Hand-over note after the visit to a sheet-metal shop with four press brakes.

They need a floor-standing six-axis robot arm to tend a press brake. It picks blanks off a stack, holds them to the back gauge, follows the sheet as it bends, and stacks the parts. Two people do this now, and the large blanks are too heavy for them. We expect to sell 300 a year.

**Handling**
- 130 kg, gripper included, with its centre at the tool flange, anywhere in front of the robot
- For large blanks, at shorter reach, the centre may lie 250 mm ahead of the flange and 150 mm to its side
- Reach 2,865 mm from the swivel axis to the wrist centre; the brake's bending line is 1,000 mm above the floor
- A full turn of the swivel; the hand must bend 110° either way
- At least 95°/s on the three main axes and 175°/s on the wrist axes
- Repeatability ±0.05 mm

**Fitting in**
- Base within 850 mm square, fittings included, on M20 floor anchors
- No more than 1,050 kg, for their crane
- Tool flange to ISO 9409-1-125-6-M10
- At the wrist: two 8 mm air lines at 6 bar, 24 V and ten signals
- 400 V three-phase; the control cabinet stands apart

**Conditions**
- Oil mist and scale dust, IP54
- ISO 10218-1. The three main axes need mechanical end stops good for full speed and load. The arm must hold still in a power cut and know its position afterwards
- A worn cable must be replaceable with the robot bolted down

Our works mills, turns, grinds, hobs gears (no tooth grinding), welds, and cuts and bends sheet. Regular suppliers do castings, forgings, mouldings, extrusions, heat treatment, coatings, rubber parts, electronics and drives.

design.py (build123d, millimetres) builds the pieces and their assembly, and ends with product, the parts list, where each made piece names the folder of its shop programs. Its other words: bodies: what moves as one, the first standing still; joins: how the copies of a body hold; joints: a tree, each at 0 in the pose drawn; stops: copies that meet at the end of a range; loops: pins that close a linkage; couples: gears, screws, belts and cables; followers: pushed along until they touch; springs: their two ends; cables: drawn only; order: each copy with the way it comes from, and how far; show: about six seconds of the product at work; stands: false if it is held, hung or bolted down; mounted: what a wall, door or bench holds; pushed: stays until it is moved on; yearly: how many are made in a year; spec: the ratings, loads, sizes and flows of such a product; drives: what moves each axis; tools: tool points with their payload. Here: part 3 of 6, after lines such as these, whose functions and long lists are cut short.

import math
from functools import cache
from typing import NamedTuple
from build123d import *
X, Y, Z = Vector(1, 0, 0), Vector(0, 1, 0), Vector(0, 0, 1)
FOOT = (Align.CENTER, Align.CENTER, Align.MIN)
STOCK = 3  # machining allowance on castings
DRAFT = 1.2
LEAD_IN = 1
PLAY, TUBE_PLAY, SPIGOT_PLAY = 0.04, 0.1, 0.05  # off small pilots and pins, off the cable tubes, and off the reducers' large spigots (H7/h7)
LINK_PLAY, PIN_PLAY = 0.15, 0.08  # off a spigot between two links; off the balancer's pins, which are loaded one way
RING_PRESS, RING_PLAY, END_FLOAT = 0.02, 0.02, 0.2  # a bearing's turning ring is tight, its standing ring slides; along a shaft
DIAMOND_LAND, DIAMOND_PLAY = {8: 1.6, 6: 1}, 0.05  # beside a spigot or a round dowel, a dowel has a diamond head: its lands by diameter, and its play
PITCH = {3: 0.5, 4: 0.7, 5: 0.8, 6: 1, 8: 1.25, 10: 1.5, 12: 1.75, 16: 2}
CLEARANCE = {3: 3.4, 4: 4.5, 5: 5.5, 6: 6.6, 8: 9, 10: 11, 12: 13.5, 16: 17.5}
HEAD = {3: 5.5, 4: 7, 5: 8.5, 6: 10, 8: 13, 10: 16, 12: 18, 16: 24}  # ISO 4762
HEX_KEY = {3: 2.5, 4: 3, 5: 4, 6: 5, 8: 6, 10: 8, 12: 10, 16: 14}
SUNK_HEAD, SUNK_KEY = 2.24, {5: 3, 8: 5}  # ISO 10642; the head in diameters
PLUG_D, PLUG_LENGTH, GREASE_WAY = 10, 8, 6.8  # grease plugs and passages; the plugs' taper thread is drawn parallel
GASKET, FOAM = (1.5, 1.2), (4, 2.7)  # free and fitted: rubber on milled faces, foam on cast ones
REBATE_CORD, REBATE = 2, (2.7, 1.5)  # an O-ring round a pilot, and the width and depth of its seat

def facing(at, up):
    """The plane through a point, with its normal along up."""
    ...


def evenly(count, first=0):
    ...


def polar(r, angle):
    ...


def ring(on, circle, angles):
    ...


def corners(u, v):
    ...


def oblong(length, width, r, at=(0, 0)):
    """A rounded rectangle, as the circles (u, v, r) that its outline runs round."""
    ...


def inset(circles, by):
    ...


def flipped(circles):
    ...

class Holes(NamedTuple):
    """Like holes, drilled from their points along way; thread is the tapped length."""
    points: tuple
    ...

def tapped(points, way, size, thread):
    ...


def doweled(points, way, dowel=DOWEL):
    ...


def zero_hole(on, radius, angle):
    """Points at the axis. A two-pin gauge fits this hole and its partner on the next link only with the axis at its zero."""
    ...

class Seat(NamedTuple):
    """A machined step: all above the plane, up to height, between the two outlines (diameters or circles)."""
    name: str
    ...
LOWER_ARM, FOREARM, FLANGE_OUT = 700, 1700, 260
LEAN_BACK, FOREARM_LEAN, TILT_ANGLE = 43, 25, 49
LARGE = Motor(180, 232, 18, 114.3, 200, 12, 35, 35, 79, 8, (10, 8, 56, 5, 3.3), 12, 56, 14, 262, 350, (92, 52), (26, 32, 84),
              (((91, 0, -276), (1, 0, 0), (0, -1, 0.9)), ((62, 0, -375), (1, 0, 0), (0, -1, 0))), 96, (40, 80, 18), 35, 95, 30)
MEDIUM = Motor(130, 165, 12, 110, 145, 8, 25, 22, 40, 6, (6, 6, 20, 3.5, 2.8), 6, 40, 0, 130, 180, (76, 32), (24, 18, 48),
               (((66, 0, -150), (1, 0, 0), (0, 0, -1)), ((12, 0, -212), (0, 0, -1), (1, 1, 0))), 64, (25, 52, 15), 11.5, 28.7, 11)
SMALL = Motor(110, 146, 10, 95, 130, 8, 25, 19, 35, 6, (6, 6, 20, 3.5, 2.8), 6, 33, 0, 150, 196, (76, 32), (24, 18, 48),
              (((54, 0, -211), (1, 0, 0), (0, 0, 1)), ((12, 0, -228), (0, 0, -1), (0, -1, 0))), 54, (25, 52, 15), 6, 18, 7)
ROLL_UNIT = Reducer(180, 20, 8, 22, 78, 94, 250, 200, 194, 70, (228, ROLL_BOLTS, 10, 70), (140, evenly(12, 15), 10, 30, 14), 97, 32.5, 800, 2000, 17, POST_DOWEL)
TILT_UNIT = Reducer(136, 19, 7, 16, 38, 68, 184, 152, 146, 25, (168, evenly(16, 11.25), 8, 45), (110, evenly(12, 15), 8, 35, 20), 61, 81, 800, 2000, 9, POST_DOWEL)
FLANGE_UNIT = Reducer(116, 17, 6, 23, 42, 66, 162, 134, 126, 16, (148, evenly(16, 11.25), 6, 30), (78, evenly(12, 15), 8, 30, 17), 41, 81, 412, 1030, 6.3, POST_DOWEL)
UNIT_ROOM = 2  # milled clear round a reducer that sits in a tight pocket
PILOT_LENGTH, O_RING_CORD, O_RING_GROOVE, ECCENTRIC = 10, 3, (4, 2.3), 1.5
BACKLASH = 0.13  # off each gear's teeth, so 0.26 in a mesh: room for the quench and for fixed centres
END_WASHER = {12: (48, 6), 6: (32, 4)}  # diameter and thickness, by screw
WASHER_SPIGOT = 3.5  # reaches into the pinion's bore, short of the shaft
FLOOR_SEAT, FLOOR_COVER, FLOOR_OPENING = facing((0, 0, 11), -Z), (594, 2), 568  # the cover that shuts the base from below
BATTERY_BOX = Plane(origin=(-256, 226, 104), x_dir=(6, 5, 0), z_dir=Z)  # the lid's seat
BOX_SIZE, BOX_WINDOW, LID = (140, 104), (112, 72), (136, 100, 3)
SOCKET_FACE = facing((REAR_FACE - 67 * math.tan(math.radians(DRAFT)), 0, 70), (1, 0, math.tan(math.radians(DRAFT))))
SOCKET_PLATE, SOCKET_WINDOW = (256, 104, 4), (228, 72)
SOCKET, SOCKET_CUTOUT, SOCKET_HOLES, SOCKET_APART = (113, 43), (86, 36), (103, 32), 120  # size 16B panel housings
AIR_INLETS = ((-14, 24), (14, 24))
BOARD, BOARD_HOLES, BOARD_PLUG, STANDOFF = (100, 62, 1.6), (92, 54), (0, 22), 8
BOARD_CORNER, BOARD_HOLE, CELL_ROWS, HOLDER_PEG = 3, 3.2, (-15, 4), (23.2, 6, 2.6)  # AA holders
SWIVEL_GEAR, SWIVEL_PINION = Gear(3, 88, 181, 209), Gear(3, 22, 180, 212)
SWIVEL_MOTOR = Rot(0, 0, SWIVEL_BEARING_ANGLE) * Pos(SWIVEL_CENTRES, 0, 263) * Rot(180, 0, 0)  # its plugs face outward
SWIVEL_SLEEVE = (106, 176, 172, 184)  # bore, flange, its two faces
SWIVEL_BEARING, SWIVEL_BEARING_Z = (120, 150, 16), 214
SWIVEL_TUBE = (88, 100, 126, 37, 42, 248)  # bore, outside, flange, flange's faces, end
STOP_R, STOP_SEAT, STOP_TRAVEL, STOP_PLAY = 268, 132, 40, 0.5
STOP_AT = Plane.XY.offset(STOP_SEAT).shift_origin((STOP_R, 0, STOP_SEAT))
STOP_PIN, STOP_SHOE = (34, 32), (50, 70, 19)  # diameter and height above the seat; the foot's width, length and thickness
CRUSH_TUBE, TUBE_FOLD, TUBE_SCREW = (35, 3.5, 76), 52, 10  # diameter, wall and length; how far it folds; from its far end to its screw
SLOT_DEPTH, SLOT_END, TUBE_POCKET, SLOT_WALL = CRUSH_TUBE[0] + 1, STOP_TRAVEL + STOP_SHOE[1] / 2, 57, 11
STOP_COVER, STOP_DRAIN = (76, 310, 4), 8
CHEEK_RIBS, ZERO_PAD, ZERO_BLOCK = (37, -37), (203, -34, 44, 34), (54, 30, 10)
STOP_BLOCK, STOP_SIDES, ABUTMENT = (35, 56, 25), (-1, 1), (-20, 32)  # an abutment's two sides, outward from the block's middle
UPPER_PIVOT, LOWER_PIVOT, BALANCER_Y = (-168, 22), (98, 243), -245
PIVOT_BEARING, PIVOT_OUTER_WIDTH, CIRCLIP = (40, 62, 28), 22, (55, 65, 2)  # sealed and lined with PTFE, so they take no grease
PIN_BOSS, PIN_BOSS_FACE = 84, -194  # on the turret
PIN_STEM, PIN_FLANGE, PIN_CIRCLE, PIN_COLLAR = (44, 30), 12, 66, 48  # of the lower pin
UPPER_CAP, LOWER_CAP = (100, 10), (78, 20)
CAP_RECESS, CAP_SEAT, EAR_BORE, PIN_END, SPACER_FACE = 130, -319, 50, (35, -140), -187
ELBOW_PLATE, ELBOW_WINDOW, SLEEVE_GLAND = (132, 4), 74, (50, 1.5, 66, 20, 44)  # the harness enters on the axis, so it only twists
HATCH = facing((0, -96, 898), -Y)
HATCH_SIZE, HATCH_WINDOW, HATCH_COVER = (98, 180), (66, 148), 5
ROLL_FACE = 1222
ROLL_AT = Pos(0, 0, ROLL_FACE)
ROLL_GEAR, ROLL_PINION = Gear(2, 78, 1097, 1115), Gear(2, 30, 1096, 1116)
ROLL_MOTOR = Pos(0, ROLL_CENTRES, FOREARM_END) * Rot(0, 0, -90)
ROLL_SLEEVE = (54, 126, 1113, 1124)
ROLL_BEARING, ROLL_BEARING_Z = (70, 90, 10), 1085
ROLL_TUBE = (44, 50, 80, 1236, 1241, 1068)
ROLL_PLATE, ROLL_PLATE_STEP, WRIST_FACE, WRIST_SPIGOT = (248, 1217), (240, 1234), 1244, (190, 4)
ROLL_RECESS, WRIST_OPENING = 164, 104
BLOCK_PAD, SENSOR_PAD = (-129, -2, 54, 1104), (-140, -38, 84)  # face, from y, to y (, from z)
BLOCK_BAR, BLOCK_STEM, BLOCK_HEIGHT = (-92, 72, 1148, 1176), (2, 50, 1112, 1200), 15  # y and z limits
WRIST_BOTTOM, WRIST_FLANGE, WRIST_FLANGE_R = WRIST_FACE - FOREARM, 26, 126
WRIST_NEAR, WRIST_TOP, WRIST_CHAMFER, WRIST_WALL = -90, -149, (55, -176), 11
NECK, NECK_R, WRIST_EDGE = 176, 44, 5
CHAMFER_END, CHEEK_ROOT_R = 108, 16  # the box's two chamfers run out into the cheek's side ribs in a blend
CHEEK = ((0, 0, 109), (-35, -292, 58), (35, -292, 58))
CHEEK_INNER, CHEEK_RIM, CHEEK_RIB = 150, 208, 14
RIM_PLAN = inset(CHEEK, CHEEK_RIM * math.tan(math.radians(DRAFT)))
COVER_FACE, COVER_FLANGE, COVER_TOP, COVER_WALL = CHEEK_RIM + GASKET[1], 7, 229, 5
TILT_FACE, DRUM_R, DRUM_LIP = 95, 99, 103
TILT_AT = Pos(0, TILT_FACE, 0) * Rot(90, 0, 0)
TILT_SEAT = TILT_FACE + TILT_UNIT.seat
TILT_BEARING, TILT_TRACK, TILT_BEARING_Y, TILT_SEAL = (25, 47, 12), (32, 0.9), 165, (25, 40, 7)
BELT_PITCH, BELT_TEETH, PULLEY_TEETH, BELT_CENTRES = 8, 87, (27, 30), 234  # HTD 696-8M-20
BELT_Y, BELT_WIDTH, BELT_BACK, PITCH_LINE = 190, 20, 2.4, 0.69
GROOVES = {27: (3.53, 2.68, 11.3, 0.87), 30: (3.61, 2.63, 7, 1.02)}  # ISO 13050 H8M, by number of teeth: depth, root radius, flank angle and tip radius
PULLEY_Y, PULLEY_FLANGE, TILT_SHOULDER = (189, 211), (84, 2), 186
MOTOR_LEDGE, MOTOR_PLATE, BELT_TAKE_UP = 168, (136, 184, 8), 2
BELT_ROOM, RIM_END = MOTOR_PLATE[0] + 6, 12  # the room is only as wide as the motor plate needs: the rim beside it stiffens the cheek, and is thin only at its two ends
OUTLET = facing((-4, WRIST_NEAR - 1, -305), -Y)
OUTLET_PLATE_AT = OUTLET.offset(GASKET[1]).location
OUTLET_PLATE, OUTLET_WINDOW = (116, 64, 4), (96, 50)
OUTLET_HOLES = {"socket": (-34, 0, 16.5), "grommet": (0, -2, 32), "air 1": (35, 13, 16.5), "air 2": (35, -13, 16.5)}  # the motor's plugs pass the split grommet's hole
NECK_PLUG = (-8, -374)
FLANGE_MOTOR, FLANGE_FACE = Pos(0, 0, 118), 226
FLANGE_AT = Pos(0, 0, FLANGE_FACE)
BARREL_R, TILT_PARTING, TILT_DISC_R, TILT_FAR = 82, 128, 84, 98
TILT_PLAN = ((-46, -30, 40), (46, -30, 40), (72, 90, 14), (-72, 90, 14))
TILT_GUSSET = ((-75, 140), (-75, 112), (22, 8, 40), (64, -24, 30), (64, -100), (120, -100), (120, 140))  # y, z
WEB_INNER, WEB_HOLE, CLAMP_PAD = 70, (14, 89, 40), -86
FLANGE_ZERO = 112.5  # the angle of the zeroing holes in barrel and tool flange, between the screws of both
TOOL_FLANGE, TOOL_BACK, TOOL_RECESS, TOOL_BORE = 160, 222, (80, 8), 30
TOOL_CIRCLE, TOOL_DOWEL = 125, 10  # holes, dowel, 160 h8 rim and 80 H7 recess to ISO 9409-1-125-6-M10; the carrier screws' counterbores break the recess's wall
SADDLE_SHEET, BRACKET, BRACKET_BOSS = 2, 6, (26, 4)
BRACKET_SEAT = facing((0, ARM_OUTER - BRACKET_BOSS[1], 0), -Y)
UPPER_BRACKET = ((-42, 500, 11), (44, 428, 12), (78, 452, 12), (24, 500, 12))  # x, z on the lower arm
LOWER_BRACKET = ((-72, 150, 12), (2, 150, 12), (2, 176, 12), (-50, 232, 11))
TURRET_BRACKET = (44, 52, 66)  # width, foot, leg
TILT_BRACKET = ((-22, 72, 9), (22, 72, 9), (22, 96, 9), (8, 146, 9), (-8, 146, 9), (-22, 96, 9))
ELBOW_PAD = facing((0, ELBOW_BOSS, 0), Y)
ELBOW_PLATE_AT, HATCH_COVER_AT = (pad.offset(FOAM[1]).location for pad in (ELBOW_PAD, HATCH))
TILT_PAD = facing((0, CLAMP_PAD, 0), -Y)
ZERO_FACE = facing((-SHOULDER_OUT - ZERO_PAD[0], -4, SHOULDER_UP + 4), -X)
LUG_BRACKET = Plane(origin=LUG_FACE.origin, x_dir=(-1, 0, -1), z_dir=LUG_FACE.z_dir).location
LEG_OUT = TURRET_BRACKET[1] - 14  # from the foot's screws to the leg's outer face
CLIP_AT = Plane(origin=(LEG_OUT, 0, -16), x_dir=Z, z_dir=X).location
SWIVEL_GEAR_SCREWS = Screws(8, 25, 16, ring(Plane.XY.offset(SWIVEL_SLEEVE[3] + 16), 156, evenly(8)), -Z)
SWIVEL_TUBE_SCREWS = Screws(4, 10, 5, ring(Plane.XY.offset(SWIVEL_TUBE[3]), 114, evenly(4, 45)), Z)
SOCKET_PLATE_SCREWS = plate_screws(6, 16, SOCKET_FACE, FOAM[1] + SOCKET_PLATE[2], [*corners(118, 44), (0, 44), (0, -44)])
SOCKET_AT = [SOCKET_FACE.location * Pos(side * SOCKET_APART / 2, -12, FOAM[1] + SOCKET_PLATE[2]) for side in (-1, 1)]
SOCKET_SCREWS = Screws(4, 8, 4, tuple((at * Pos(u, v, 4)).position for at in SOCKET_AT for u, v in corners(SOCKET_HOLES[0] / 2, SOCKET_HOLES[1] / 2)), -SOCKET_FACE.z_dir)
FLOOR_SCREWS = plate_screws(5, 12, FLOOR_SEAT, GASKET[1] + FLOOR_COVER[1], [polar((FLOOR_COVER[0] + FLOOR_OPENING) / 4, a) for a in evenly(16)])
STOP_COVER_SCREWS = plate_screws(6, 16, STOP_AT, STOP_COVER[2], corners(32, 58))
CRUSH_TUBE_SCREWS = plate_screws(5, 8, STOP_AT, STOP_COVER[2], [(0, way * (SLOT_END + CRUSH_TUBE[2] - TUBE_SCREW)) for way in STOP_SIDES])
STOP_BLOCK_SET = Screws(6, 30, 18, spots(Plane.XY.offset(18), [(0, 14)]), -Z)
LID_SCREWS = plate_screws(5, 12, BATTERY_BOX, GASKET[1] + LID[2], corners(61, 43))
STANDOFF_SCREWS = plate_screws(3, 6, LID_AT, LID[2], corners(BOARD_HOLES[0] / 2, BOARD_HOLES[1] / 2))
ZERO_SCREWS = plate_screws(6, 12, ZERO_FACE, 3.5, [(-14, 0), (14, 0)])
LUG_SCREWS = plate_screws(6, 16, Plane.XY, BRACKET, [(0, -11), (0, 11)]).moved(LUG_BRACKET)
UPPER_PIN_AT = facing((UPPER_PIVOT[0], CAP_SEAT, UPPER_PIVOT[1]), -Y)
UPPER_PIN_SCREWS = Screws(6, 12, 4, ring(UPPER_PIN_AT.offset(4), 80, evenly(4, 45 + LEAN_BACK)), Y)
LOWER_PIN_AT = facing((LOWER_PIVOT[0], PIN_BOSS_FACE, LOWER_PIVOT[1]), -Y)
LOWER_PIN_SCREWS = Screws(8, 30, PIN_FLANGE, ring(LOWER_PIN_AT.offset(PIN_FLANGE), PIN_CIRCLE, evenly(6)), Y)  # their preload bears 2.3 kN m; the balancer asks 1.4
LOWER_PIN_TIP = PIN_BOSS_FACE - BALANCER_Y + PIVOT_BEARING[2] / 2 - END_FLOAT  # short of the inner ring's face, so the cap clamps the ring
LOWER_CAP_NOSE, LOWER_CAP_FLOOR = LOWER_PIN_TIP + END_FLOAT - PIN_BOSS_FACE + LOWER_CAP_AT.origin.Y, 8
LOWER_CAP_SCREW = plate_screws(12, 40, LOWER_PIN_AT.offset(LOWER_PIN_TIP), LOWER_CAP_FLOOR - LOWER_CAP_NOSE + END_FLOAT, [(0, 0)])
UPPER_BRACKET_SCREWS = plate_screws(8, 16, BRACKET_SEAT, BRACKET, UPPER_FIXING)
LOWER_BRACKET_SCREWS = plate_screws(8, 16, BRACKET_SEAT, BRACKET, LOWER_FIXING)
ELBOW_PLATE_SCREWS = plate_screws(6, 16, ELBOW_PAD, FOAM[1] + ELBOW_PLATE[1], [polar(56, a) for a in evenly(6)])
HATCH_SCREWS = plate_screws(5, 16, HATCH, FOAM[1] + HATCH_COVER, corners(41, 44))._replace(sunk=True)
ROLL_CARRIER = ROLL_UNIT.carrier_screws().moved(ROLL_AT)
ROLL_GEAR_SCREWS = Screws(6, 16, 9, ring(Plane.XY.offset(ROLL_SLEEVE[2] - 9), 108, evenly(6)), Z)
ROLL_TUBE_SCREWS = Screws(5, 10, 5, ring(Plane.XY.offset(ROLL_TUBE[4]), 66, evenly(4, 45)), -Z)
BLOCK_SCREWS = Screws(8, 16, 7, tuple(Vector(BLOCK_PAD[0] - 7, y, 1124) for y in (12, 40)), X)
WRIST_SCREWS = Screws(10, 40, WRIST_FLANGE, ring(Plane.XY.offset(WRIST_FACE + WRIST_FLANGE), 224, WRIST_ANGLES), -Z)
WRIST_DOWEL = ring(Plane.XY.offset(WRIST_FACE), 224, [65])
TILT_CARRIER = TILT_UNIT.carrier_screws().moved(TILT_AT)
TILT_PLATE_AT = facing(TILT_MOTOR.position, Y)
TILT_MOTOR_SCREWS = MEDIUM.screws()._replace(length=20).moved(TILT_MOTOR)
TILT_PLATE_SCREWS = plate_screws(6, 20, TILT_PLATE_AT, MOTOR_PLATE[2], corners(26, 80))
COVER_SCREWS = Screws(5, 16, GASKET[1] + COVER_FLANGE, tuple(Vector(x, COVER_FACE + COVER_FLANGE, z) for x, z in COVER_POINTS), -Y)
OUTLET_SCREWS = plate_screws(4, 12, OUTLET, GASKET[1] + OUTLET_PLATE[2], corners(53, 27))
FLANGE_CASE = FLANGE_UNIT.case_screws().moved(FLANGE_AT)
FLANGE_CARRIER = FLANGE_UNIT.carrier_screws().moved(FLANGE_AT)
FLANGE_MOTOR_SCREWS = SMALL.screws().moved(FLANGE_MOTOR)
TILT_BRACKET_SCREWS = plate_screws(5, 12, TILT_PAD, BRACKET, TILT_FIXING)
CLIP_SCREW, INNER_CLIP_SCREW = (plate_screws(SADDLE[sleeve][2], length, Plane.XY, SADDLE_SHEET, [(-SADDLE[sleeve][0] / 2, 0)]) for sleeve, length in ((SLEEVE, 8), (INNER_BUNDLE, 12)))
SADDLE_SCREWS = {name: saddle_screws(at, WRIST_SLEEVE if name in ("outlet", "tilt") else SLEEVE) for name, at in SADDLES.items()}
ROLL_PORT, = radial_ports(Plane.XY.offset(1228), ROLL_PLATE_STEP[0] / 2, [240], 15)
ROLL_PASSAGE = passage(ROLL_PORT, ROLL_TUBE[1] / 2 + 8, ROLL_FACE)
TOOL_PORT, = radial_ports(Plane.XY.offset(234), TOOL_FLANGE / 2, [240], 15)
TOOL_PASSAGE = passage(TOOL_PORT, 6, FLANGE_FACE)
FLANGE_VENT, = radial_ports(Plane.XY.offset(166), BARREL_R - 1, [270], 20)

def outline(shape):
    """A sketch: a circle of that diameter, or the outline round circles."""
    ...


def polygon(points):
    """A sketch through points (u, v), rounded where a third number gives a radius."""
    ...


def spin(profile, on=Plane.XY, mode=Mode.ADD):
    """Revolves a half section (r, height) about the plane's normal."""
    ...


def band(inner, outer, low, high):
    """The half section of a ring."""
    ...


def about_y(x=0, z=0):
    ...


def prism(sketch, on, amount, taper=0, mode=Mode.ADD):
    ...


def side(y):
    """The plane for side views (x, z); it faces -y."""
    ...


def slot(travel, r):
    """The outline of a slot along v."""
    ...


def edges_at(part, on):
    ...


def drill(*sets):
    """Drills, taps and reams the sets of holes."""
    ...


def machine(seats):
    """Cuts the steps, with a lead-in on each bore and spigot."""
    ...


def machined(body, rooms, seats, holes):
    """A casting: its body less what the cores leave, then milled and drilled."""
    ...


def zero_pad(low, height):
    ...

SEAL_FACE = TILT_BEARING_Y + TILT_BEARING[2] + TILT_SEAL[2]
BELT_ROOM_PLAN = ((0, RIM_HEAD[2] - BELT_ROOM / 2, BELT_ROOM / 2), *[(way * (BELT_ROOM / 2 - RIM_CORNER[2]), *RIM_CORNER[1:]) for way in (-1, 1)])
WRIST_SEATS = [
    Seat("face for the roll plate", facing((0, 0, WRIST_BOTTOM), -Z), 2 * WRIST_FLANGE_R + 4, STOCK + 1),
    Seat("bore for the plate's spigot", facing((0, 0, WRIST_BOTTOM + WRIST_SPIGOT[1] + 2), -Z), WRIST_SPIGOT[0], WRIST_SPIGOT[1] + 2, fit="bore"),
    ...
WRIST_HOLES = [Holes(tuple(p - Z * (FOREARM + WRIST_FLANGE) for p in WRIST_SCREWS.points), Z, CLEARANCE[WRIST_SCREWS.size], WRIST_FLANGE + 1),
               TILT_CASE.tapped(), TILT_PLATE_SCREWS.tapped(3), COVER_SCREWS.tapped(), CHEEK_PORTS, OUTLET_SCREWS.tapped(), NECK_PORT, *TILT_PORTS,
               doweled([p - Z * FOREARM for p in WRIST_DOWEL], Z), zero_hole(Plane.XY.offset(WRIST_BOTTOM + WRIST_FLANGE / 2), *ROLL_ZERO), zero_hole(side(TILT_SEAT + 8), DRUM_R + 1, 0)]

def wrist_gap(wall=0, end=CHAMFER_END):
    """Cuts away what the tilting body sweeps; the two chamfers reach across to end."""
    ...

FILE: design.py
@cache
def wrist_body():
    parting, low, back = side(0), WRIST_BOTTOM - STOCK, WRIST_BOTTOM + WRIST_FLANGE + 2
    with BuildPart() as part:
        prism(outline(CHEEK), parting, -WRIST_NEAR, DRAFT)
        fillet(edges_at(part, side(WRIST_NEAR)), 10)
        prism(outline(CHEEK), parting, -CHEEK_RIM - STOCK, DRAFT)
        wrist_gap()
        prism(outline(oblong(150, 140, 14, (0, WRIST_TOP + 70))), side(CHEEK_INNER), 100, mode=Mode.SUBTRACT)
        prism(polygon([(105, WRIST_TOP - 1), (CHEEK_INNER + 1, WRIST_TOP - 1), (CHEEK_INNER + 1, -DRUM_R + 4)]), Plane.YZ.offset(-CHEEK_RIB / 2), CHEEK_RIB)
        spin([(0, DRUM_LIP), (DRUM_R, DRUM_LIP, 3), (DRUM_R + 1, CHEEK_INNER + 1), (0, CHEEK_INNER + 1)], about_y())
        with BuildPart() as neck:
            for amount in (NECK / 2, -NECK / 2):
                prism(polygon(corners(NECK / 2 + 1, 85)), Plane(Pos(0, 0, low + 87) * parting.location), amount, DRAFT)
            fillet([e for e in neck.edges().filter_by(Axis.Z) if abs(e.center().Y) > 1], NECK_R)
        spin(band(0, 2 * WRIST_FLANGE_R, low, back))
        zero_pad(WRIST_BOTTOM + 2, WRIST_FLANGE - 4)
        prism(outline(oblong(OUTLET_PLATE[0] + 4, OUTLET_PLATE[1] + 4, 6)), OUTLET.offset(-8), 8 + 2, 6)
        prism(outline(26), facing((-NECK / 2 + 4, *NECK_PLUG), -X), 7, 15)
        fillet([e for e in part.edges() if e.center().Y < CHAMFER_END / 2 and all(WRIST_CHAMFER[1] - 6 < (e @ t).Z < WRIST_TOP + 1 for t in (0, 0.5, 1))], WRIST_EDGE)
    return part.part


@cache
def wrist_rooms():
    """The rooms for cables, motor and belt, and the reducer's recess."""
    ledge, low = MOTOR_LEDGE + STOCK, WRIST_BOTTOM - STOCK - 1
    with BuildPart() as room:
        prism(outline(inset(CHEEK, WRIST_WALL + 3)), side(MOTOR_LEDGE - 14), MOTOR_LEDGE - 14 - WRIST_NEAR - WRIST_WALL)
        wrist_gap(WRIST_WALL, MOTOR_LEDGE + CHEEK_ROOT_R)
        with Locations((0, 0, WRIST_TOP - WRIST_WALL)):
            Box(300, 500, 400, align=FOOT, mode=Mode.SUBTRACT)
        prism(outline(oblong(MEDIUM.square + 6, MEDIUM.square + 12, 28)), TILT_PLATE_AT.offset(STOCK + 1), -24)
        prism(outline(oblong(34, 60, 10, (0, 69))), TILT_PLATE_AT.offset(STOCK + 1), -24)  # for the power plug
        prism(outline(oblong(BELT_ROOM, MOTOR_PLATE[1] + 2 * BELT_TAKE_UP + 4, 47)), TILT_PLATE_AT.offset(STOCK), 14)
        prism(outline(BELT_ROOM_PLAN), side(SEAL_FACE - 2), SEAL_FACE - CHEEK_RIM - STOCK - 3)
        spin([(0, SEAL_FACE - 3), (34, SEAL_FACE - 3), (32, SEAL_FACE + 2), (0, SEAL_FACE + 2)], about_y(), Mode.SUBTRACT)
        opening = WRIST_OPENING / 2
        spin([(0, low), (opening, low), (opening, low + 24), (NECK / 2 - WRIST_WALL, low + 44, 12), (NECK / 2 - WRIST_WALL, -310), (0, -310)])
        prism(outline(oblong(*OUTLET_WINDOW, 6)), OUTLET.offset(STOCK + 1), -30)
    with BuildPart() as recess:
        flange, pilot, boss, floor = TILT_UNIT.flange / 2 - 1, TILT_UNIT.body / 2, TILT_BEARING_Y - 2, TILT_BEARING_Y + STOCK
        spin([(0, DRUM_LIP - 1), (flange, DRUM_LIP - 1), (flange, TILT_SEAT - 2), (pilot, TILT_SEAT - 2), (pilot, floor, 2), (36, floor), (34, boss), (17, boss), (17, SEAL_FACE + 4), (0, SEAL_FACE + 4)], about_y())
    return room.part, recess.part


def make_wrist_housing():
    return machined(wrist_body(), wrist_rooms(), WRIST_SEATS, WRIST_HOLES)


COVER_SEATS = [Seat("joint face", facing((0, COVER_FACE, 0), -Y), inset(RIM_PLAN, -2), STOCK + 1)]
COVER_HOLES = [COVER_SCREWS.through()]


@cache
def cover_body():
    """The cover over the tilt belt."""
    low, flange = COVER_FACE - 2, COVER_FACE + COVER_FLANGE
    with BuildPart() as part:
        prism(outline(inset(RIM_PLAN, 13)), side(low), low - COVER_TOP, 6)
        fillet(edges_at(part, side(COVER_TOP)), 8)
        prism(outline(RIM_PLAN), side(low), low - flange, 3)
    return part.part


@cache
def cover_room():
    low = COVER_FACE - 3
    with BuildPart() as part:
        prism(outline(inset(RIM_PLAN, 13 + COVER_WALL)), side(low), low - COVER_TOP + COVER_WALL, 6)
        fillet(edges_at(part, side(COVER_TOP - COVER_WALL)), 4)
    return part.part


def make_cheek_cover():
    return machined(cover_body(), [cover_room()], COVER_SEATS, COVER_HOLES)


# ---------------------------------------------------------------- Tilting body

FLANGE_SEAT, FLANGE_ROOM = FLANGE_FACE - FLANGE_UNIT.seat, FLANGE_FACE - FLANGE_UNIT.length - UNIT_ROOM
TILT_SEATS = [
    Seat("seat of the flange reducer", facing((0, 0, FLANGE_SEAT), Z), 2 * BARREL_R + 6, STOCK + 1),
    Seat("pilot of the flange reducer", facing((0, 0, FLANGE_SEAT - PILOT_LENGTH - 2), Z), FLANGE_UNIT.pilot, PILOT_LENGTH + 2, fit="bore"),
    Seat("room for the flange reducer's body", facing((0, 0, FLANGE_ROOM), Z), FLANGE_UNIT.body + 2 * UNIT_ROOM, FLANGE_SEAT - PILOT_LENGTH - 2 - FLANGE_ROOM),
    Seat("motor pilot", facing((0, 0, FLANGE_MOTOR.position.Z - STOCK - 1), Z), SMALL.pilot, 30),
    Seat("face for the motor", facing(FLANGE_MOTOR.position, -Z), SMALL.across + 2, 6, fit="behind"),
    SMALL.seal_seat(FLANGE_MOTOR)._replace(height=6, fit="behind"),
    Seat("far face", facing((0, TILT_FAR, 40), Y), oblong(200, 280, 40), 8),
    Seat("spigot of the tilt carrier", facing((0, TILT_FACE, 0), Y), TILT_UNIT.face, TILT_FAR - TILT_FACE, fit="bore"),
    *TILT_CARRIER.counterbores(8),
    Seat("pad for the bracket", facing((0, CLAMP_PAD, 138), -Y), oblong(40, 50, 11), STOCK + 1),
]
TILT_HOLES = [FLANGE_CASE.tapped(), FLANGE_MOTOR_SCREWS.tapped(), TILT_CARRIER.through(6), TILT_BRACKET_SCREWS.tapped(), FLANGE_VENT, TILT_UNIT.dowel_hole(TILT_AT),
              zero_hole(side(TILT_FACE - 11), TILT_DISC_R, 0), zero_hole(Plane.XY.offset(FLANGE_SEAT - 12), BARREL_R - 1, FLANGE_ZERO),
              *[Holes((Vector(way * 90, *WEB_HOLE[:2]),), X * -way, WEB_HOLE[2], 24) for way in (1, -1)]]


@cache
def tilt_body():
    parting, motor, top = Plane.XY.offset(TILT_PARTING), FLANGE_MOTOR.position.Z - 2, FLANGE_SEAT + STOCK
    with BuildPart() as part:
        prism(outline(TILT_PLAN), parting, -TILT_DISC_R - TILT_PARTING - 1, DRAFT)
        prism(polygon(TILT_GUSSET), Plane.YZ.offset(-100), 200, mode=Mode.INTERSECT)
        prism(outline(((0, 0, TILT_DISC_R), (70, 150, 22), (-70, 150, 22))), side(120), 240, mode=Mode.INTERSECT)
        prism(outline(TILT_PLAN), parting, 26, 24)
        spin([(0, motor), (BARREL_R - 0.5, motor), (BARREL_R, TILT_PARTING), (BARREL_R - 1.4, top), (0, top)])
        prism(outline(oblong(32, 20, 5, (0, CLAMP_PAD + 8))), parting, 28, DRAFT)
        prism(outline(oblong(32, 20, 5, (0, CLAMP_PAD + 8))), parting, -8, DRAFT)
        depth = motor + TILT_DISC_R + 2
        spread = depth * math.tan(math.radians(DRAFT))
        prism(outline(inset(oblong(2 * WEB_INNER, 240, 8, (0, WEB_INNER - 120)), -spread)), Plane.XY.offset(motor - depth), depth, DRAFT, Mode.SUBTRACT)
        pocket, pilot = FLANGE_UNIT.body / 2, SMALL.pilot / 2 - STOCK
        spin([(0, motor - 1), (pilot + 0.4, motor - 1), (pilot, TILT_PARTING), (pilot + 0.4, motor + 24), (pocket - 1, motor + 36, 4), (pocket, top + 1), (0, top + 1)], mode=Mode.SUBTRACT)
    return part.part


def make_tilt_body():
    return machined(tilt_body(), [], TILT_SEATS, TILT_HOLES)


# ---------------------------------------------------------------- Gears, pulleys and other turned pieces


def turned(profile, *holes, seats=()):
    with BuildPart() as part:
        spin(profile)
        if seats:
            machine(seats)
        if holes:
            drill(*holes)
    return part.part


def cut_teeth(gear):
    """Involute spur teeth of 20 degrees, with a gap on +x. The flanks stay as hobbed and hardened, not ground"""
    m, pitch = gear.module, gear.module * gear.teeth / 2
    base, root = pitch * math.cos(math.radians(20)), pitch - 1.25 * m
    involute = lambda r: math.sqrt(max(r * r / base / base - 1, 0)) - math.acos(min(base / r, 1))
    half_gap = lambda r: 90 / gear.teeth + math.degrees(BACKLASH / 2 / pitch + involute(r) - involute(pitch))
    foot = max(root + 0.5 * m, base)
    flank = [(root, 0.07 * m), polar(root + 0.14 * m, 0.72 * half_gap(foot)), *[polar(r, half_gap(r)) for r in (foot, (foot + pitch) / 2, pitch, pitch + m / 2, gear.tip + 0.1 * m)]]
    other = [(u, -v) for u, v in flank]
    with BuildPart(mode=Mode.PRIVATE) as gap:
        with BuildSketch(Plane.XY.offset(gear.low)):
            with BuildLine():
                Spline(*flank)
                Spline(*other)
                Line(flank[0], other[0])
                Line(flank[-1], other[-1])
            make_face()
        extrude(amount=gear.high - gear.low, dir=Z)
    add([Rot(0, 0, a) * gap.part for a in evenly(gear.teeth)], mode=Mode.SUBTRACT)


def cut_keyway(motor, low, high):
    width, _, _, _, depth = motor.key
    with Locations((0, 0, low)):
        Box(motor.shaft / 2 + depth, width, high - low, align=(Align.MIN, Align.CENTER, Align.MIN), mode=Mode.SUBTRACT)


def on_shaft(gear, motor, place):
    """The gear with its faces measured along the motor's shaft."""
    low, high = sorted(abs(z - place.position.Z) for z in (gear.low, gear.high))
    return gear._replace(low=low, high=high)


def pinion_profile(gear, motor):
    bore, hub = motor.shaft / 2, motor.shaft / 2 + motor.key[0] + 1
    hub = min(hub, gear.tip - 2.25 * gear.module - 1)
    return [(bore, motor.collar + 0.5), (bore + 0.5, motor.collar), (hub, motor.collar), (hub, gear.low), (gear.tip, gear.low), (gear.tip, gear.high), (bore, gear.high)]


PINIONS = {"swivel": (on_shaft(SWIVEL_PINION, LARGE, SWIVEL_MOTOR), LARGE), "roll": (on_shaft(ROLL_PINION, MEDIUM, ROLL_MOTOR), MEDIUM)}


def pinion(gear, motor):
    with BuildPart() as part:
        spin(pinion_profile(gear, motor))
        cut_teeth(gear)
        cut_keyway(motor, motor.collar, gear.high)
    return part.part


def make_swivel_pinion():
    return pinion(*PINIONS["swivel"])


def make_roll_pinion():
    return pinion(*PINIONS["roll"])


def end_washer_profile(motor):
    """Clamps a pinion against the shaft's shoulder."""
    (d, thickness), hole, spigot = END_WASHER[motor.end_tap], CLEARANCE[motor.end_tap] / 2, motor.shaft / 2 - 0.2
    return [(hole, -WASHER_SPIGOT), (spigot - 0.5, -WASHER_SPIGOT), (spigot, 0.5 - WASHER_SPIGOT), (spigot, 0), (d / 2, 0), (d / 2, thickness - 1), (d / 2 - 1, thickness), (hole, thickness)]


def make_swivel_washer():
    return turned(end_washer_profile(LARGE))


def make_roll_washer():
    return turned(end_washer_profile(MEDIUM))


def centre_gear_profile(gear, sleeve, bearing, bearing_z, way):
    """way is 1 if the hub points up; the other face is recessed for the reducer's input sleeve."""
    bore, flange = sleeve[0] / 2, sleeve[1] / 2
    back, front, floor = (gear.low, gear.high, sleeve[3]) if way > 0 else (gear.high, gear.low, sleeve[2])
    shoulder, end = (bearing_z, bearing_z + bearing[2])[::way]
    journal = (bearing[0] + RING_PRESS) / 2
    return [(bore, floor), (flange, floor), (flange, back + way * 0.5), (flange + 0.5, back), (gear.tip, back), (gear.tip, front), (journal + 3, front), (journal + 3, shoulder),
            (journal, shoulder), (journal, end - way * 0.5), (journal - 0.5, end), (bore, end)]


SWIVEL_GEAR_PROFILE = centre_gear_profile(SWIVEL_GEAR, SWIVEL_SLEEVE, SWIVEL_BEARING, SWIVEL_BEARING_Z, 1)
ROLL_GEAR_PROFILE = centre_gear_profile(ROLL_GEAR, ROLL_SLEEVE, ROLL_BEARING, ROLL_BEARING_Z, -1)
GEAR_COUNTERBORE = {"swivel": SWIVEL_GEAR.high - SWIVEL_GEAR_SCREWS.points[0].Z, "roll": ROLL_GEAR_SCREWS.points[0].Z - ROLL_GEAR.low}


def centre_gear(gear, profile, screws, sunk):
    with BuildPart() as part:
        spin(profile)
        machine(screws.counterbores(sunk))
        drill(screws.through())
        cut_teeth(gear)
    return part.part


def make_swivel_gear():
    return centre_gear(SWIVEL_GEAR, SWIVEL_GEAR_PROFILE, SWIVEL_GEAR_SCREWS, GEAR_COUNTERBORE["swivel"])


def make_roll_gear():
    return centre_gear(ROLL_GEAR, ROLL_GEAR_PROFILE, ROLL_GEAR_SCREWS, GEAR_COUNTERBORE["roll"])


def tube_profile(bore, outside, flange, a, b, end):
    """A cable tube with a flange from a to b, and a lead-in for the lip seal at its end."""
    way = 1 if end > b else -1
    back, seat = (a, b)[::way]
    r, R = bore / 2, (outside - TUBE_PLAY) / 2
    return [(r, back + way), (r + 1, back), (flange / 2, back), (flange / 2, seat), (R, seat), (R, end - way * 3), (R - 1, end), (r + 1, end), (r, end - way)]


SWIVEL_TUBE_PROFILE, ROLL_TUBE_PROFILE = tube_profile(*SWIVEL_TUBE), tube_profile(*ROLL_TUBE)


def make_swivel_tube():
    return turned(SWIVEL_TUBE_PROFILE, SWIVEL_TUBE_SCREWS.through())


def make_roll_tube():
    return turned(ROLL_TUBE_PROFILE, ROLL_TUBE_SCREWS.through())


def roll_plate_profile():
    (d, low), (waist, step), (spigot, height), carrier, (_, tube, _, floor, _, _) = ROLL_PLATE, ROLL_PLATE_STEP, WRIST_SPIGOT, ROLL_UNIT.face / 2, ROLL_TUBE
    top, pilot = WRIST_FACE + height, (spigot - LINK_PLAY) / 2
    return [(tube / 2, ROLL_FACE), (carrier, ROLL_FACE), (carrier, low + LEAD_IN), (carrier + LEAD_IN, low), (waist / 2 - 1, low), (waist / 2, low + 1), (waist / 2, step), (d / 2, step),
            (d / 2, WRIST_FACE), (pilot, WRIST_FACE), (pilot, top - LEAD_IN), (pilot - LEAD_IN, top), (ROLL_RECESS / 2, top), (ROLL_RECESS / 2, floor),
            (tube / 2 + REBATE[0], floor), (tube / 2 + REBATE[0], floor - REBATE[1]), (tube / 2, floor - REBATE[1])]

ROLL_PLATE_HOLES = [ROLL_CARRIER.through(), WRIST_SCREWS.tapped(), ROLL_TUBE_SCREWS.tapped(), ROLL_PORT, *ROLL_PASSAGE, ROLL_UNIT.dowel_hole(ROLL_AT), doweled(WRIST_DOWEL, -Z)]


def make_roll_plate():
    return turned(roll_plate_profile(), *ROLL_PLATE_HOLES)


def tool_flange_profile():
    r, (recess, depth), spigot, face = (TOOL_FLANGE - PLAY) / 2, TOOL_RECESS, FLANGE_UNIT.face / 2, FLANGE_OUT
    return [(0, FLANGE_FACE), (spigot, FLANGE_FACE), (spigot, TOOL_BACK + LEAD_IN), (spigot + LEAD_IN, TOOL_BACK), (r - 1, TOOL_BACK), (r, TOOL_BACK + 1), (r, face - 1.5), (r - 1.5, face),
            (recess / 2 + LEAD_IN, face), (recess / 2, face - LEAD_IN), (recess / 2, face - depth), (0, face - depth)]


TOOL_FACE = Plane.XY.offset(FLANGE_OUT)
TOOL_FLOOR = TOOL_FACE.offset(-TOOL_RECESS[1])
TOOL_SEATS = [*FLANGE_CARRIER.counterbores(TOOL_FACE.origin.Z + 1 - FLANGE_CARRIER.points[0].Z), Seat("centre recess", TOOL_FLOOR.offset(-4), TOOL_BORE, 4)]
TOOL_HOLES = [FLANGE_CARRIER.through(), tapped(ring(TOOL_FACE, TOOL_CIRCLE, evenly(6, 30)), -Z, 10, 18), Holes(ring(TOOL_FACE, TOOL_CIRCLE, [180]), -Z, TOOL_DOWEL, 12, reamed=True),
              tapped(ring(TOOL_FLOOR, 48, evenly(6, 30)), -Z, 6, 10), TOOL_PORT, *TOOL_PASSAGE, FLANGE_UNIT.dowel_hole(FLANGE_AT), zero_hole(TOOL_FACE.offset(-14), TOOL_FLANGE / 2, FLANGE_ZERO)]


def make_tool_flange():
    return turned(tool_flange_profile(), *TOOL_HOLES, seats=TOOL_SEATS)


def pulley_radius(count):
    return count * BELT_PITCH / math.pi / 2 - PITCH_LINE


PULLEYS = {"motor": (PULLEY_TEETH[0], MOTOR_LEDGE + MEDIUM.collar), "reducer": (PULLEY_TEETH[1], TILT_SHOULDER)}  # teeth, and where the hub starts


def pulley_profile(count, start):
    (low, high), (flange, thick), bore, hub = PULLEY_Y, PULLEY_FLANGE, MEDIUM.shaft / 2, 18
    return [(bore, start + 0.5), (bore + 0.5, start), (hub, start), (hub, low - thick), (flange / 2, low - thick), (flange / 2, low), (pulley_radius(count), low), (pulley_radius(count), high), (bore, high)]


def groove(count):
    """The groove on +x, as the circles of its two tips and of its root."""
    depth, root, flank, tip = GROOVES[count]
    centre, reach = pulley_radius(count) - depth + root, pulley_radius(count) - tip
    u, v = polar(reach, flank + math.degrees(math.asin((root + tip - centre * math.sin(math.radians(flank))) / reach)))
    return (u, -v, tip), (centre, 0, -root), (u, v, tip)


def pulley_teeth(count):
    return tuple((*tuple(Vector(u, v).rotate(Axis.Z, angle))[:2], r) for angle in evenly(count) for u, v, r in groove(count))


def pulley(count, start):
    low, high = PULLEY_Y
    with BuildPart() as part:
        spin([(r, z) for r, z in pulley_profile(count, start) if z <= low and r != pulley_radius(count)] + [(MEDIUM.shaft / 2, low)])
        prism(outline(pulley_teeth(count)), Plane.XY.offset(low), high - low)
        spin(band(0, MEDIUM.shaft, low, high), mode=Mode.SUBTRACT)
        cut_keyway(MEDIUM, start, high)
    return part.part


def make_motor_pulley():
    return pulley(*PULLEYS["motor"])


def make_reducer_pulley():
    return pulley(*PULLEYS["reducer"])


def upper_pin_profile():
    """Heights from the cap's seat, outward."""
    (cap, thick), journal, ear, end = UPPER_CAP, (PIVOT_BEARING[0] - RING_PLAY) / 2, (EAR_BORE - PIN_PLAY) / 2, (PIN_END[0] - PIN_PLAY) / 2
    shoulder, step, tip = CAP_SEAT - BALANCER_Y + PIVOT_BEARING[2] / 2 + END_FLOAT, CAP_SEAT - SPACER_FACE + 1, CAP_SEAT - PIN_END[1]
    return [(0, tip), (end - 1, tip), (end, tip + 2), (end, step), (journal - 1, step), (journal, step + 2), (journal, shoulder), (ear - 1, shoulder), (ear, shoulder + 2), (ear, 0),
            (cap / 2, 0), (cap / 2, thick - 1), (cap / 2 - 1, thick), (0, thick)]


UPPER_PIN_SET = UPPER_PIN_SCREWS.moved(UPPER_PIN_AT.location.inverse())
UPPER_PIN_SEATS = UPPER_PIN_SET.counterbores(UPPER_CAP[1] - UPPER_PIN_SET.grip)
UPPER_PIN_HOLES = [UPPER_PIN_SET.through(), tapped(ring(Plane.XY.offset(UPPER_CAP[1]), 80, evenly(2, LEAN_BACK)), -Z, 6, UPPER_CAP[1] + 2)]  # two jacking holes


def make_upper_pin():
    return turned(upper_pin_profile(), *UPPER_PIN_HOLES, seats=UPPER_PIN_SEATS)


SPACER_PROFILE = band(PIVOT_BEARING[0] + 0.1, EAR_BORE - 2, 0, SPACER_FACE - BALANCER_Y - PIVOT_BEARING[2] / 2)  # from the arm to the upper bearing


def make_upper_spacer():
    return turned(SPACER_PROFILE)


LOWER_PIN_SHOULDER = PIN_BOSS_FACE - BALANCER_Y - PIVOT_BEARING[2] / 2


def lower_pin_profile():
    """A trunnion with a pilot and a screwed flange. Heights from the boss's face, outward."""
    stem, rim, collar, journal, tip = (PIN_STEM[0] - PIN_PLAY) / 2, PIN_BOSS / 2 - 1, PIN_COLLAR / 2, (PIVOT_BEARING[0] - RING_PLAY) / 2, LOWER_PIN_TIP
    return [(0, -PIN_STEM[1]), (stem - 1, -PIN_STEM[1]), (stem, 2 - PIN_STEM[1]), (stem, 0), (rim, 0), (rim, PIN_FLANGE), (collar + 2, PIN_FLANGE), (collar, PIN_FLANGE + 4),
            (collar, LOWER_PIN_SHOULDER), (journal, LOWER_PIN_SHOULDER), (journal, tip - 1), (journal - 1, tip), (0, tip)]


LOWER_PIN_HOLES = [LOWER_CAP_SCREW.moved(LOWER_PIN_AT.location.inverse()).tapped(), LOWER_PIN_SCREWS.moved(LOWER_PIN_AT.location.inverse()).through()]


def make_lower_pin():
    return turned(lower_pin_profile(), *LOWER_PIN_HOLES)


def lower_cap_profile():
    (d, height), bore, nose, floor = LOWER_CAP, CLEARANCE[LOWER_CAP_SCREW.size] / 2, LOWER_CAP_NOSE, LOWER_CAP_FLOOR
    return [(bore, nose), (24, nose), (24, 0), (d / 2, 0), (d / 2, height - 1), (d / 2 - 1, height), (d / 2 - 8, height), (d / 2 - 8, floor), (bore, floor)]


def make_lower_cap():
    return turned(lower_cap_profile())


# ---------------------------------------------------------------- Milled blocks

SHOE_BOTTOM, SHOE_TOP = -SLOT_DEPTH, -STOP_PLAY  # from the cover's seat


def make_stop_pin():
    """A T-shoe with a round pin on it."""
    (d, top), (width, length, foot) = STOP_PIN, STOP_SHOE
    with BuildPart() as part:
        with Locations((0, 0, SHOE_BOTTOM)):
            Box(width, length, foot, align=FOOT)
            Box(d, length, SHOE_TOP - SHOE_BOTTOM, align=FOOT)
        spin([(0, SHOE_TOP), (d / 2, SHOE_TOP), (d / 2, top - LEAD_IN), (d / 2 - LEAD_IN, top), (0, top)])
    return part.part


CRUSH_TUBE_TAP = tapped([(0, CRUSH_TUBE[2] / 2 - TUBE_SCREW, CRUSH_TUBE[0] / 2)], -Z, CRUSH_TUBE_SCREWS.size, CRUSH_TUBE[1] + 2)


def make_crush_tube():
    """Along y; it hangs under the stop's cover by a screw near its far end."""
    d, wall, length = CRUSH_TUBE
    with BuildPart() as part:
        spin(band(d - 2 * wall, d, -length / 2, length / 2), about_y())
        drill(CRUSH_TUBE_TAP)
    return part.part


STOP_BLOCK_SEATS = STOP_BLOCK_SET.counterbores(STOP_BLOCK[2] - STOP_BLOCK_SET.grip)


def make_stop_block():
    with BuildPart() as part:
        Box(*STOP_BLOCK, align=FOOT)
        machine(STOP_BLOCK_SEATS)
        drill(STOP_BLOCK_SET.through())
    return part.part


def roll_block_plan():
    """A cross with a raised tip on its near arm."""
    (near, far, low, high), (left, right, foot, head), r, bend = BLOCK_BAR, BLOCK_STEM, 1, 6
    hollow = lambda u, v, du, dv: (u + du * bend, v + dv * bend, -bend)
    return ((near + r, low + r, r), hollow(left, low, -1, -1), (left + r, foot + r, r), (right - r, foot + r, r), hollow(right, low, 1, -1), (far - r, low + r, r), (far - r, high - r, r),
            hollow(right - 16, high, 1, 1), (right - 16 - r, head - r, r), (left + r, head - r, r), hollow(left, high, -1, 1), hollow(near + 14, high, 1, 1), (near + 14 - r, high + 9, r), (near + r, high + 9, r))


ROLL_BLOCK_AT = Plane.YZ.offset(BLOCK_PAD[0] - BLOCK_HEIGHT).location
ROLL_BLOCK_SET = BLOCK_SCREWS.moved(ROLL_BLOCK_AT.inverse())
ROLL_BLOCK_SEATS = ROLL_BLOCK_SET.counterbores(BLOCK_HEIGHT - BLOCK_SCREWS.grip)


def make_roll_block():
    """The roll axis's zeroing block."""
    with BuildPart() as part:
        prism(outline(roll_block_plan()), Plane.XY, BLOCK_HEIGHT)
        machine(ROLL_BLOCK_SEATS)
        drill(ROLL_BLOCK_SET.through())
    return part.part


ZERO_SET = ZERO_SCREWS.moved(ZERO_FACE.location.inverse())
ZERO_SEATS = ZERO_SET.counterbores(ZERO_BLOCK[2] - ZERO_SET.grip)


def make_zero_block():
    with BuildPart() as part:
        Box(*ZERO_BLOCK, align=FOOT)
        machine(ZERO_SEATS)
        drill(ZERO_SET.through())
    return part.part


# ---------------------------------------------------------------- Sheet pieces


class Flat(NamedTuple):
    """A laser-cut plate: its outline, its windows (outlines, or u, v and a diameter) and its tapped or countersunk holes."""
    thickness: float
    shape: float | tuple
    windows: tuple = ()
    taps: tuple = ()


def clear_of(screws, place):
    return [(p.X, p.Y, CLEARANCE[screws.size]) for p in screws.moved(place.inverse()).points]


def taps_for(screws, place, thickness):
    return tapped([(p.X, p.Y, thickness) for p in screws.moved(place.inverse()).points], -Z, screws.size, thickness + 2 * PITCH[screws.size])


def slots_for(screws, place, travel):
    r = CLEARANCE[screws.size] / 2
    return [((u, v - travel, r), (u, v + travel, r)) for u, v, _ in clear_of(screws, place)]


def gasket(shape, window, screws, pad, thickness=GASKET[0]):
    """At its free thickness."""
    return Flat(thickness, shape, (*clear_of(screws, pad.location), window))


SOCKET_PLATE_AT, RIM_FACE = SOCKET_FACE.offset(FOAM[1]).location, facing((0, CHEEK_RIM, 0), Y)
OUTLET_SHAPE = ((-54, -28, 4), (54, -28, 4), (54, 28, 4), (46, 39, -6), (32, 52, 4), (-20, 52, 4), (-34, 39, -6), (-54, 28, 4))
HATCH_SHAPE = ((0, (HATCH_SIZE[1] - HATCH_SIZE[0]) / 2, HATCH_SIZE[0] / 2), (0, (HATCH_SIZE[0] - HATCH_SIZE[1]) / 2, HATCH_SIZE[0] / 2))
FLATS = {
    "socket plate": Flat(SOCKET_PLATE[2], oblong(*SOCKET_PLATE[:2], 6), (*clear_of(SOCKET_PLATE_SCREWS, SOCKET_PLATE_AT), *[oblong(*SOCKET_CUTOUT, 3, tuple((SOCKET_PLATE_AT.inverse() * at).position)[:2]) for at in SOCKET_AT],
                                                                         *[(u, v, OUTLET_HOLES["air 1"][2]) for u, v in AIR_INLETS]),
                         (taps_for(SOCKET_SCREWS, SOCKET_PLATE_AT, SOCKET_PLATE[2]),)),
    "socket gasket": gasket(oblong(*SOCKET_PLATE[:2], 6), oblong(*SOCKET_WINDOW, 12), SOCKET_PLATE_SCREWS, SOCKET_FACE, FOAM[0]),
    "lid gasket": gasket(oblong(*LID[:2], 12), oblong(*BOX_WINDOW, 12), LID_SCREWS, BATTERY_BOX),
    "elbow gasket": gasket(ELBOW_PLATE[0], (0, 0, ELBOW_WINDOW), ELBOW_PLATE_SCREWS, ELBOW_PAD, FOAM[0]),
    "hatch gasket": gasket(oblong(HATCH_SIZE[0] - 2, HATCH_SIZE[1] - 2, HATCH_SIZE[0] / 2 - 2), oblong(*HATCH_WINDOW, HATCH_WINDOW[0] / 2 - 1), HATCH_SCREWS, HATCH, FOAM[0]),
    "cheek gasket": gasket(flipped(RIM_PLAN), flipped(inset(RIM_PLAN, 14)), COVER_SCREWS, RIM_FACE),
    "outlet gasket": gasket(oblong(*OUTLET_PLATE[:2], 4), oblong(*OUTLET_WINDOW, 6), OUTLET_SCREWS, OUTLET),
    "battery lid": Flat(LID[2], oblong(*LID[:2], 12), (*clear_of(LID_SCREWS, BATTERY_BOX.location), *clear_of(STANDOFF_SCREWS, BATTERY_BOX.location))),
    "hatch cover": Flat(HATCH_COVER, HATCH_SHAPE, (), (HATCH_SCREWS.moved(HATCH_COVER_AT.inverse()).through(),)),
    "elbow plate": Flat(ELBOW_PLATE[1], ELBOW_PLATE[0], (*clear_of(ELBOW_PLATE_SCREWS, ELBOW_PLATE_AT), (0, 0, SLEEVE_GLAND[0] + 0.5))),
    "motor plate": Flat(MOTOR_PLATE[2], oblong(*MOTOR_PLATE[:2], 45), ((0, 0, MEDIUM.pilot + 0.5), *slots_for(TILT_PLATE_SCREWS, TILT_PLATE_AT.location, BELT_TAKE_UP)),
                        (taps_for(TILT_MOTOR_SCREWS, TILT_PLATE_AT.location, MOTOR_PLATE[2]),)),
    "outlet plate": Flat(OUTLET_PLATE[2], OUTLET_SHAPE, (*clear_of(OUTLET_SCREWS, OUTLET_PLATE_AT), *OUTLET_HOLES.values()), (taps_for(SADDLE_SCREWS["outlet"], OUTLET_PLATE_AT, OUTLET_PLATE[2]),)),
    "upper bracket": Flat(BRACKET, UPPER_BRACKET, tuple(clear_of(UPPER_BRACKET_SCREWS, BRACKET_SEAT.location)), (taps_for(SADDLE_SCREWS["upper"], BRACKET_SEAT.location, BRACKET),)),
    "lower bracket": Flat(BRACKET, LOWER_BRACKET, tuple(clear_of(LOWER_BRACKET_SCREWS, BRACKET_SEAT.location)), (taps_for(SADDLE_SCREWS["lower"], BRACKET_SEAT.location, BRACKET),)),
    "tilt bracket": Flat(BRACKET, TILT_BRACKET, tuple(clear_of(TILT_BRACKET_SCREWS, TILT_PAD.location)), (taps_for(SADDLE_SCREWS["tilt"], TILT_PAD.location, BRACKET),)),
    "pulley washer": Flat(3, PULLEY_FLANGE[0], ((0, 0, CLEARANCE[MEDIUM.end_tap]),)),
    "floor cover": Flat(FLOOR_COVER[1], FLOOR_COVER[0], tuple(clear_of(FLOOR_SCREWS, FLOOR_SEAT.location))),
    "floor gasket": gasket(FLOOR_COVER[0], (0, 0, FLOOR_OPENING), FLOOR_SCREWS, FLOOR_SEAT),
    "stop cover": Flat(STOP_COVER[2], oblong(*STOP_COVER[:2], 12), (slot(STOP_TRAVEL + TUBE_FOLD, STOP_PIN[0] / 2 + 2 * STOP_PLAY), *clear_of(STOP_COVER_SCREWS, STOP_AT.location),
                                                                    *clear_of(CRUSH_TUBE_SCREWS, STOP_AT.location))),
}


def plate(flat):
    with BuildPart() as part:
        with BuildSketch():
            add(outline(flat.shape))
            for window in flat.windows:
                if isinstance(window[0], tuple):
                    add(outline(window), mode=Mode.SUBTRACT)
                else:
                    with Locations(window[:2]):
                        Circle(window[2] / 2, mode=Mode.SUBTRACT)
        extrude(amount=flat.thickness)
        if flat.taps:
            drill(*flat.taps)
    return part.part


def make_socket_plate():
    return plate(FLATS["socket plate"])


def make_socket_gasket():
    return plate(FLATS["socket gasket"])


def make_lid_gasket():
    return plate(FLATS["lid gasket"])


def make_elbow_gasket():
    return plate(FLATS["elbow gasket"])


def make_hatch_gasket():
    return plate(FLATS["hatch gasket"])


def make_cheek_gasket():
    return plate(FLATS["cheek gasket"])


def make_outlet_gasket():
    return plate(FLATS["outlet gasket"])


def make_battery_lid():
    return plate(FLATS["battery lid"])


def make_hatch_cover():
    return plate(FLATS["hatch cover"])


def make_elbow_plate():
    return plate(FLATS["elbow plate"])


def make_motor_plate():
    return plate(FLATS["motor plate"])


def make_outlet_plate():
    return plate(FLATS["outlet plate"])


def make_upper_bracket():
    return plate(FLATS["upper bracket"])


def make_lower_bracket():
    return plate(FLATS["lower bracket"])


def make_tilt_bracket():
    return plate(FLATS["tilt bracket"])


def make_pulley_washer():
    return plate(FLATS["pulley washer"])


def make_floor_cover():
    return plate(FLATS["floor cover"])


def make_floor_gasket():
    return plate(FLATS["floor gasket"])


def make_stop_cover():
    return plate(FLATS["stop cover"])


BRACKET_BEND = 6  # inside radius
TURRET_BRACKET_TAPS = CLIP_SCREW.moved(CLIP_AT).tapped()


def make_turret_bracket():
    """A bent angle on the turret's lug; the harness clip hangs on its leg."""
    width, foot, leg = TURRET_BRACKET
    heel, inner = LEG_OUT - foot, LEG_OUT - BRACKET
    with BuildPart() as part:
        section = [(heel, 0), (inner, 0, BRACKET_BEND), (inner, -leg), (LEG_OUT, -leg), (LEG_OUT, BRACKET, BRACKET_BEND + BRACKET), (heel, BRACKET)]
        prism(polygon(section), side(width / 2), width)
        drill(LUG_SCREWS.moved(LUG_BRACKET.inverse()).through(), TURRET_BRACKET_TAPS)
    return part.part


def make_battery_board():
    """Keeps the six encoders counting while the power is off."""
    (length, width, thickness), (along, across, peg) = BOARD, HOLDER_PEG
    pegs = [(way * along, row - way * across, peg) for row in CELL_ROWS for way in (1, -1)]
    return plate(Flat(thickness, oblong(length, width, BOARD_CORNER), (*pegs, *[(u, v, BOARD_HOLE) for u, v in corners(BOARD_HOLES[0] / 2, BOARD_HOLES[1] / 2)])))


# ---------------------------------------------------------------- Bought parts


@cache
def make_screw(size, length, sunk):
    """ISO 4762, or ISO 10642 if it is sunk."""
    r, rim, tip = size / 2, (SUNK_HEAD * size if sunk else HEAD[size]) / 2, min(0.6, 0.12 * size)
    head = [(r, r - rim), (rim, 0), (0, 0)] if sunk else [(r, 0), (rim, 0), (rim, 0.9 * size), (rim - 0.09 * size, size), (0, size)]
    with BuildPart() as part:
        spin([(0, -length), (r - tip, -length), (r, tip - length), *head])
        with BuildSketch(Plane.XY.offset(head[-1][1])):
            RegularPolygon((SUNK_KEY if sunk else HEX_KEY)[size] / 2, 6, major_radius=False)
        extrude(amount=-(0.38 if sunk else 0.55) * size, mode=Mode.SUBTRACT)
    return part.part


@cache
def make_screw_plug():
    with BuildPart() as part:
        spin(band(0, PLUG_D, -PLUG_LENGTH, 0))
        with BuildSketch():
            RegularPolygon(2.5, 6, major_radius=False)
        extrude(amount=-4, mode=Mode.SUBTRACT)
    return part.part


@cache
def make_ring(inner, outer, width, edge=0.4):
    r, R = inner / 2, outer / 2
    return turned([(r, edge), (r + edge, 0), (R - edge, 0), (R, edge), (R, width - edge), (R - edge, width), (r + edge, width), (r, width - edge)])


def plain_rings(bore, outside, width, outer_width, track=0):
    """Inner and outer ring; they meet on the track, without balls or sphere"""
    track = track or bore + 0.4 * (outside - bore)
    return make_ring(bore, track, width), make_ring(track + 0.1, outside, outer_width)


def ball_rings(bore, outside, width, track=0, bead=0):
    """The row of balls is one bead on the inner ring"""
    track, bead = track or bore + 0.4 * (outside - bore), bead or width / 4
    inner, outer = plain_rings(bore, outside, width, width, track)
    return raceway(inner, track, width, bead, Mode.ADD), raceway(outer, track, width, bead + 0.05, Mode.SUBTRACT)


def raceway(ring, track, width, bead, mode):
    with BuildPart() as part:
        add(ring)
        with Locations((0, 0, width / 2)):
            Torus(track / 2, bead, mode=mode)
    return part.part


@cache
def make_lip_seal(shaft, outside, width):
    """As fitted, with its lip stretched over the shaft; the open side, toward +z, faces the grease."""
    r, R = shaft / 2, outside / 2
    return turned([(r + 1.5, 0), (R, 0), (R, width), (R - 2, width), (R - 2, 2), (r + 3, 2), (r + 2.5, width - 1), (r, width - 2), (r, width - 3)])


@cache
def make_o_ring(bore, cord):
    with BuildPart() as part:
        Torus((bore + cord) / 2, cord / 2)
    return part.part


def o_ring_bore(unit):
    return round(unit.pilot - 1.6 * O_RING_CORD)


@cache
def make_dowel(d, length):
    return turned([(0, 0), (d / 2 - 0.8, 0), (d / 2, 0.8), (d / 2, length - 0.8), (d / 2 - 0.8, length), (0, length)])


def make_diamond_dowel(d, length):
    """The shank is pressed in. The head bears on two lands only, so it holds along y and gives way along x."""
    shank, head, land, middle = (d + RING_PRESS) / 2, (d - DIAMOND_PLAY) / 2, DIAMOND_LAND[d] / 2, length / 2
    with BuildPart() as part:
        spin([(0, 0), (shank - 0.8, 0), (shank, 0.8), (shank, middle), (head, middle), (head, length - 0.8), (head - 0.8, length), (0, length)])
        for way in (1, -1):
            prism(polygon([(way * land, head), (way * d / 3, 0), (way * land, -head), (way * d, -head), (way * d, head)]), Plane.XY.offset(middle), middle, mode=Mode.SUBTRACT)
    return part.part


def key_plane(motor, tip):
    """The floor of the keyseat, which ends just short of the shaft's tip."""
    width, _, length, depth, _ = motor.key
    return Plane(origin=(motor.shaft / 2 - depth, 0, tip - 2 - length / 2), x_dir=Z, z_dir=X)


@cache
def make_key(motor):
    """DIN 6885 A."""
    width, height, length, _, _ = motor.key
    with BuildPart() as part:
        with BuildSketch():
            SlotOverall(length, width)
        extrude(amount=height)
    return part.part


def keyed_end(motor, tip):
    """The keyseat and the tapped centre of a shaft's end."""
    add(key_plane(motor, tip).location * make_key(motor), mode=Mode.SUBTRACT)
    drill(end_tap(motor, tip))


def end_tap(motor, tip):
    return tapped([(0, 0, tip)], -Z, motor.end_tap, 2.5 * motor.end_tap)


def motor_section(motor, by=0):
    """The square body with a flute down each corner for the fixing screws."""
    half, flat, floor = motor.square / 2 - by, motor.flat - by / 2, motor.circle / 2 - HEAD[motor.screw] / 2 - 2 - by
    corner = [(half, flat), tuple(Vector(floor, -flat / 5).rotate(Axis.Z, 45))[:2], tuple(Vector(floor, flat / 5).rotate(Axis.Z, 45))[:2], (flat, half)]
    return polygon([tuple(Vector(p).rotate(Axis.Z, a))[:2] for a in evenly(4) for p in corner])


def motor_stack(motor):
    """Where the front bearing, the stator, the rear bearing and the brake end, and the frame's bore."""
    width = motor.bearing[2]
    return -4 - width, 18 - motor.seam, -motor.seam - width, 8 - motor.length, motor.square - 24


def plug_seats(motor):
    return [Plane(origin=at, x_dir=way, z_dir=up) for at, up, way in motor.sockets]
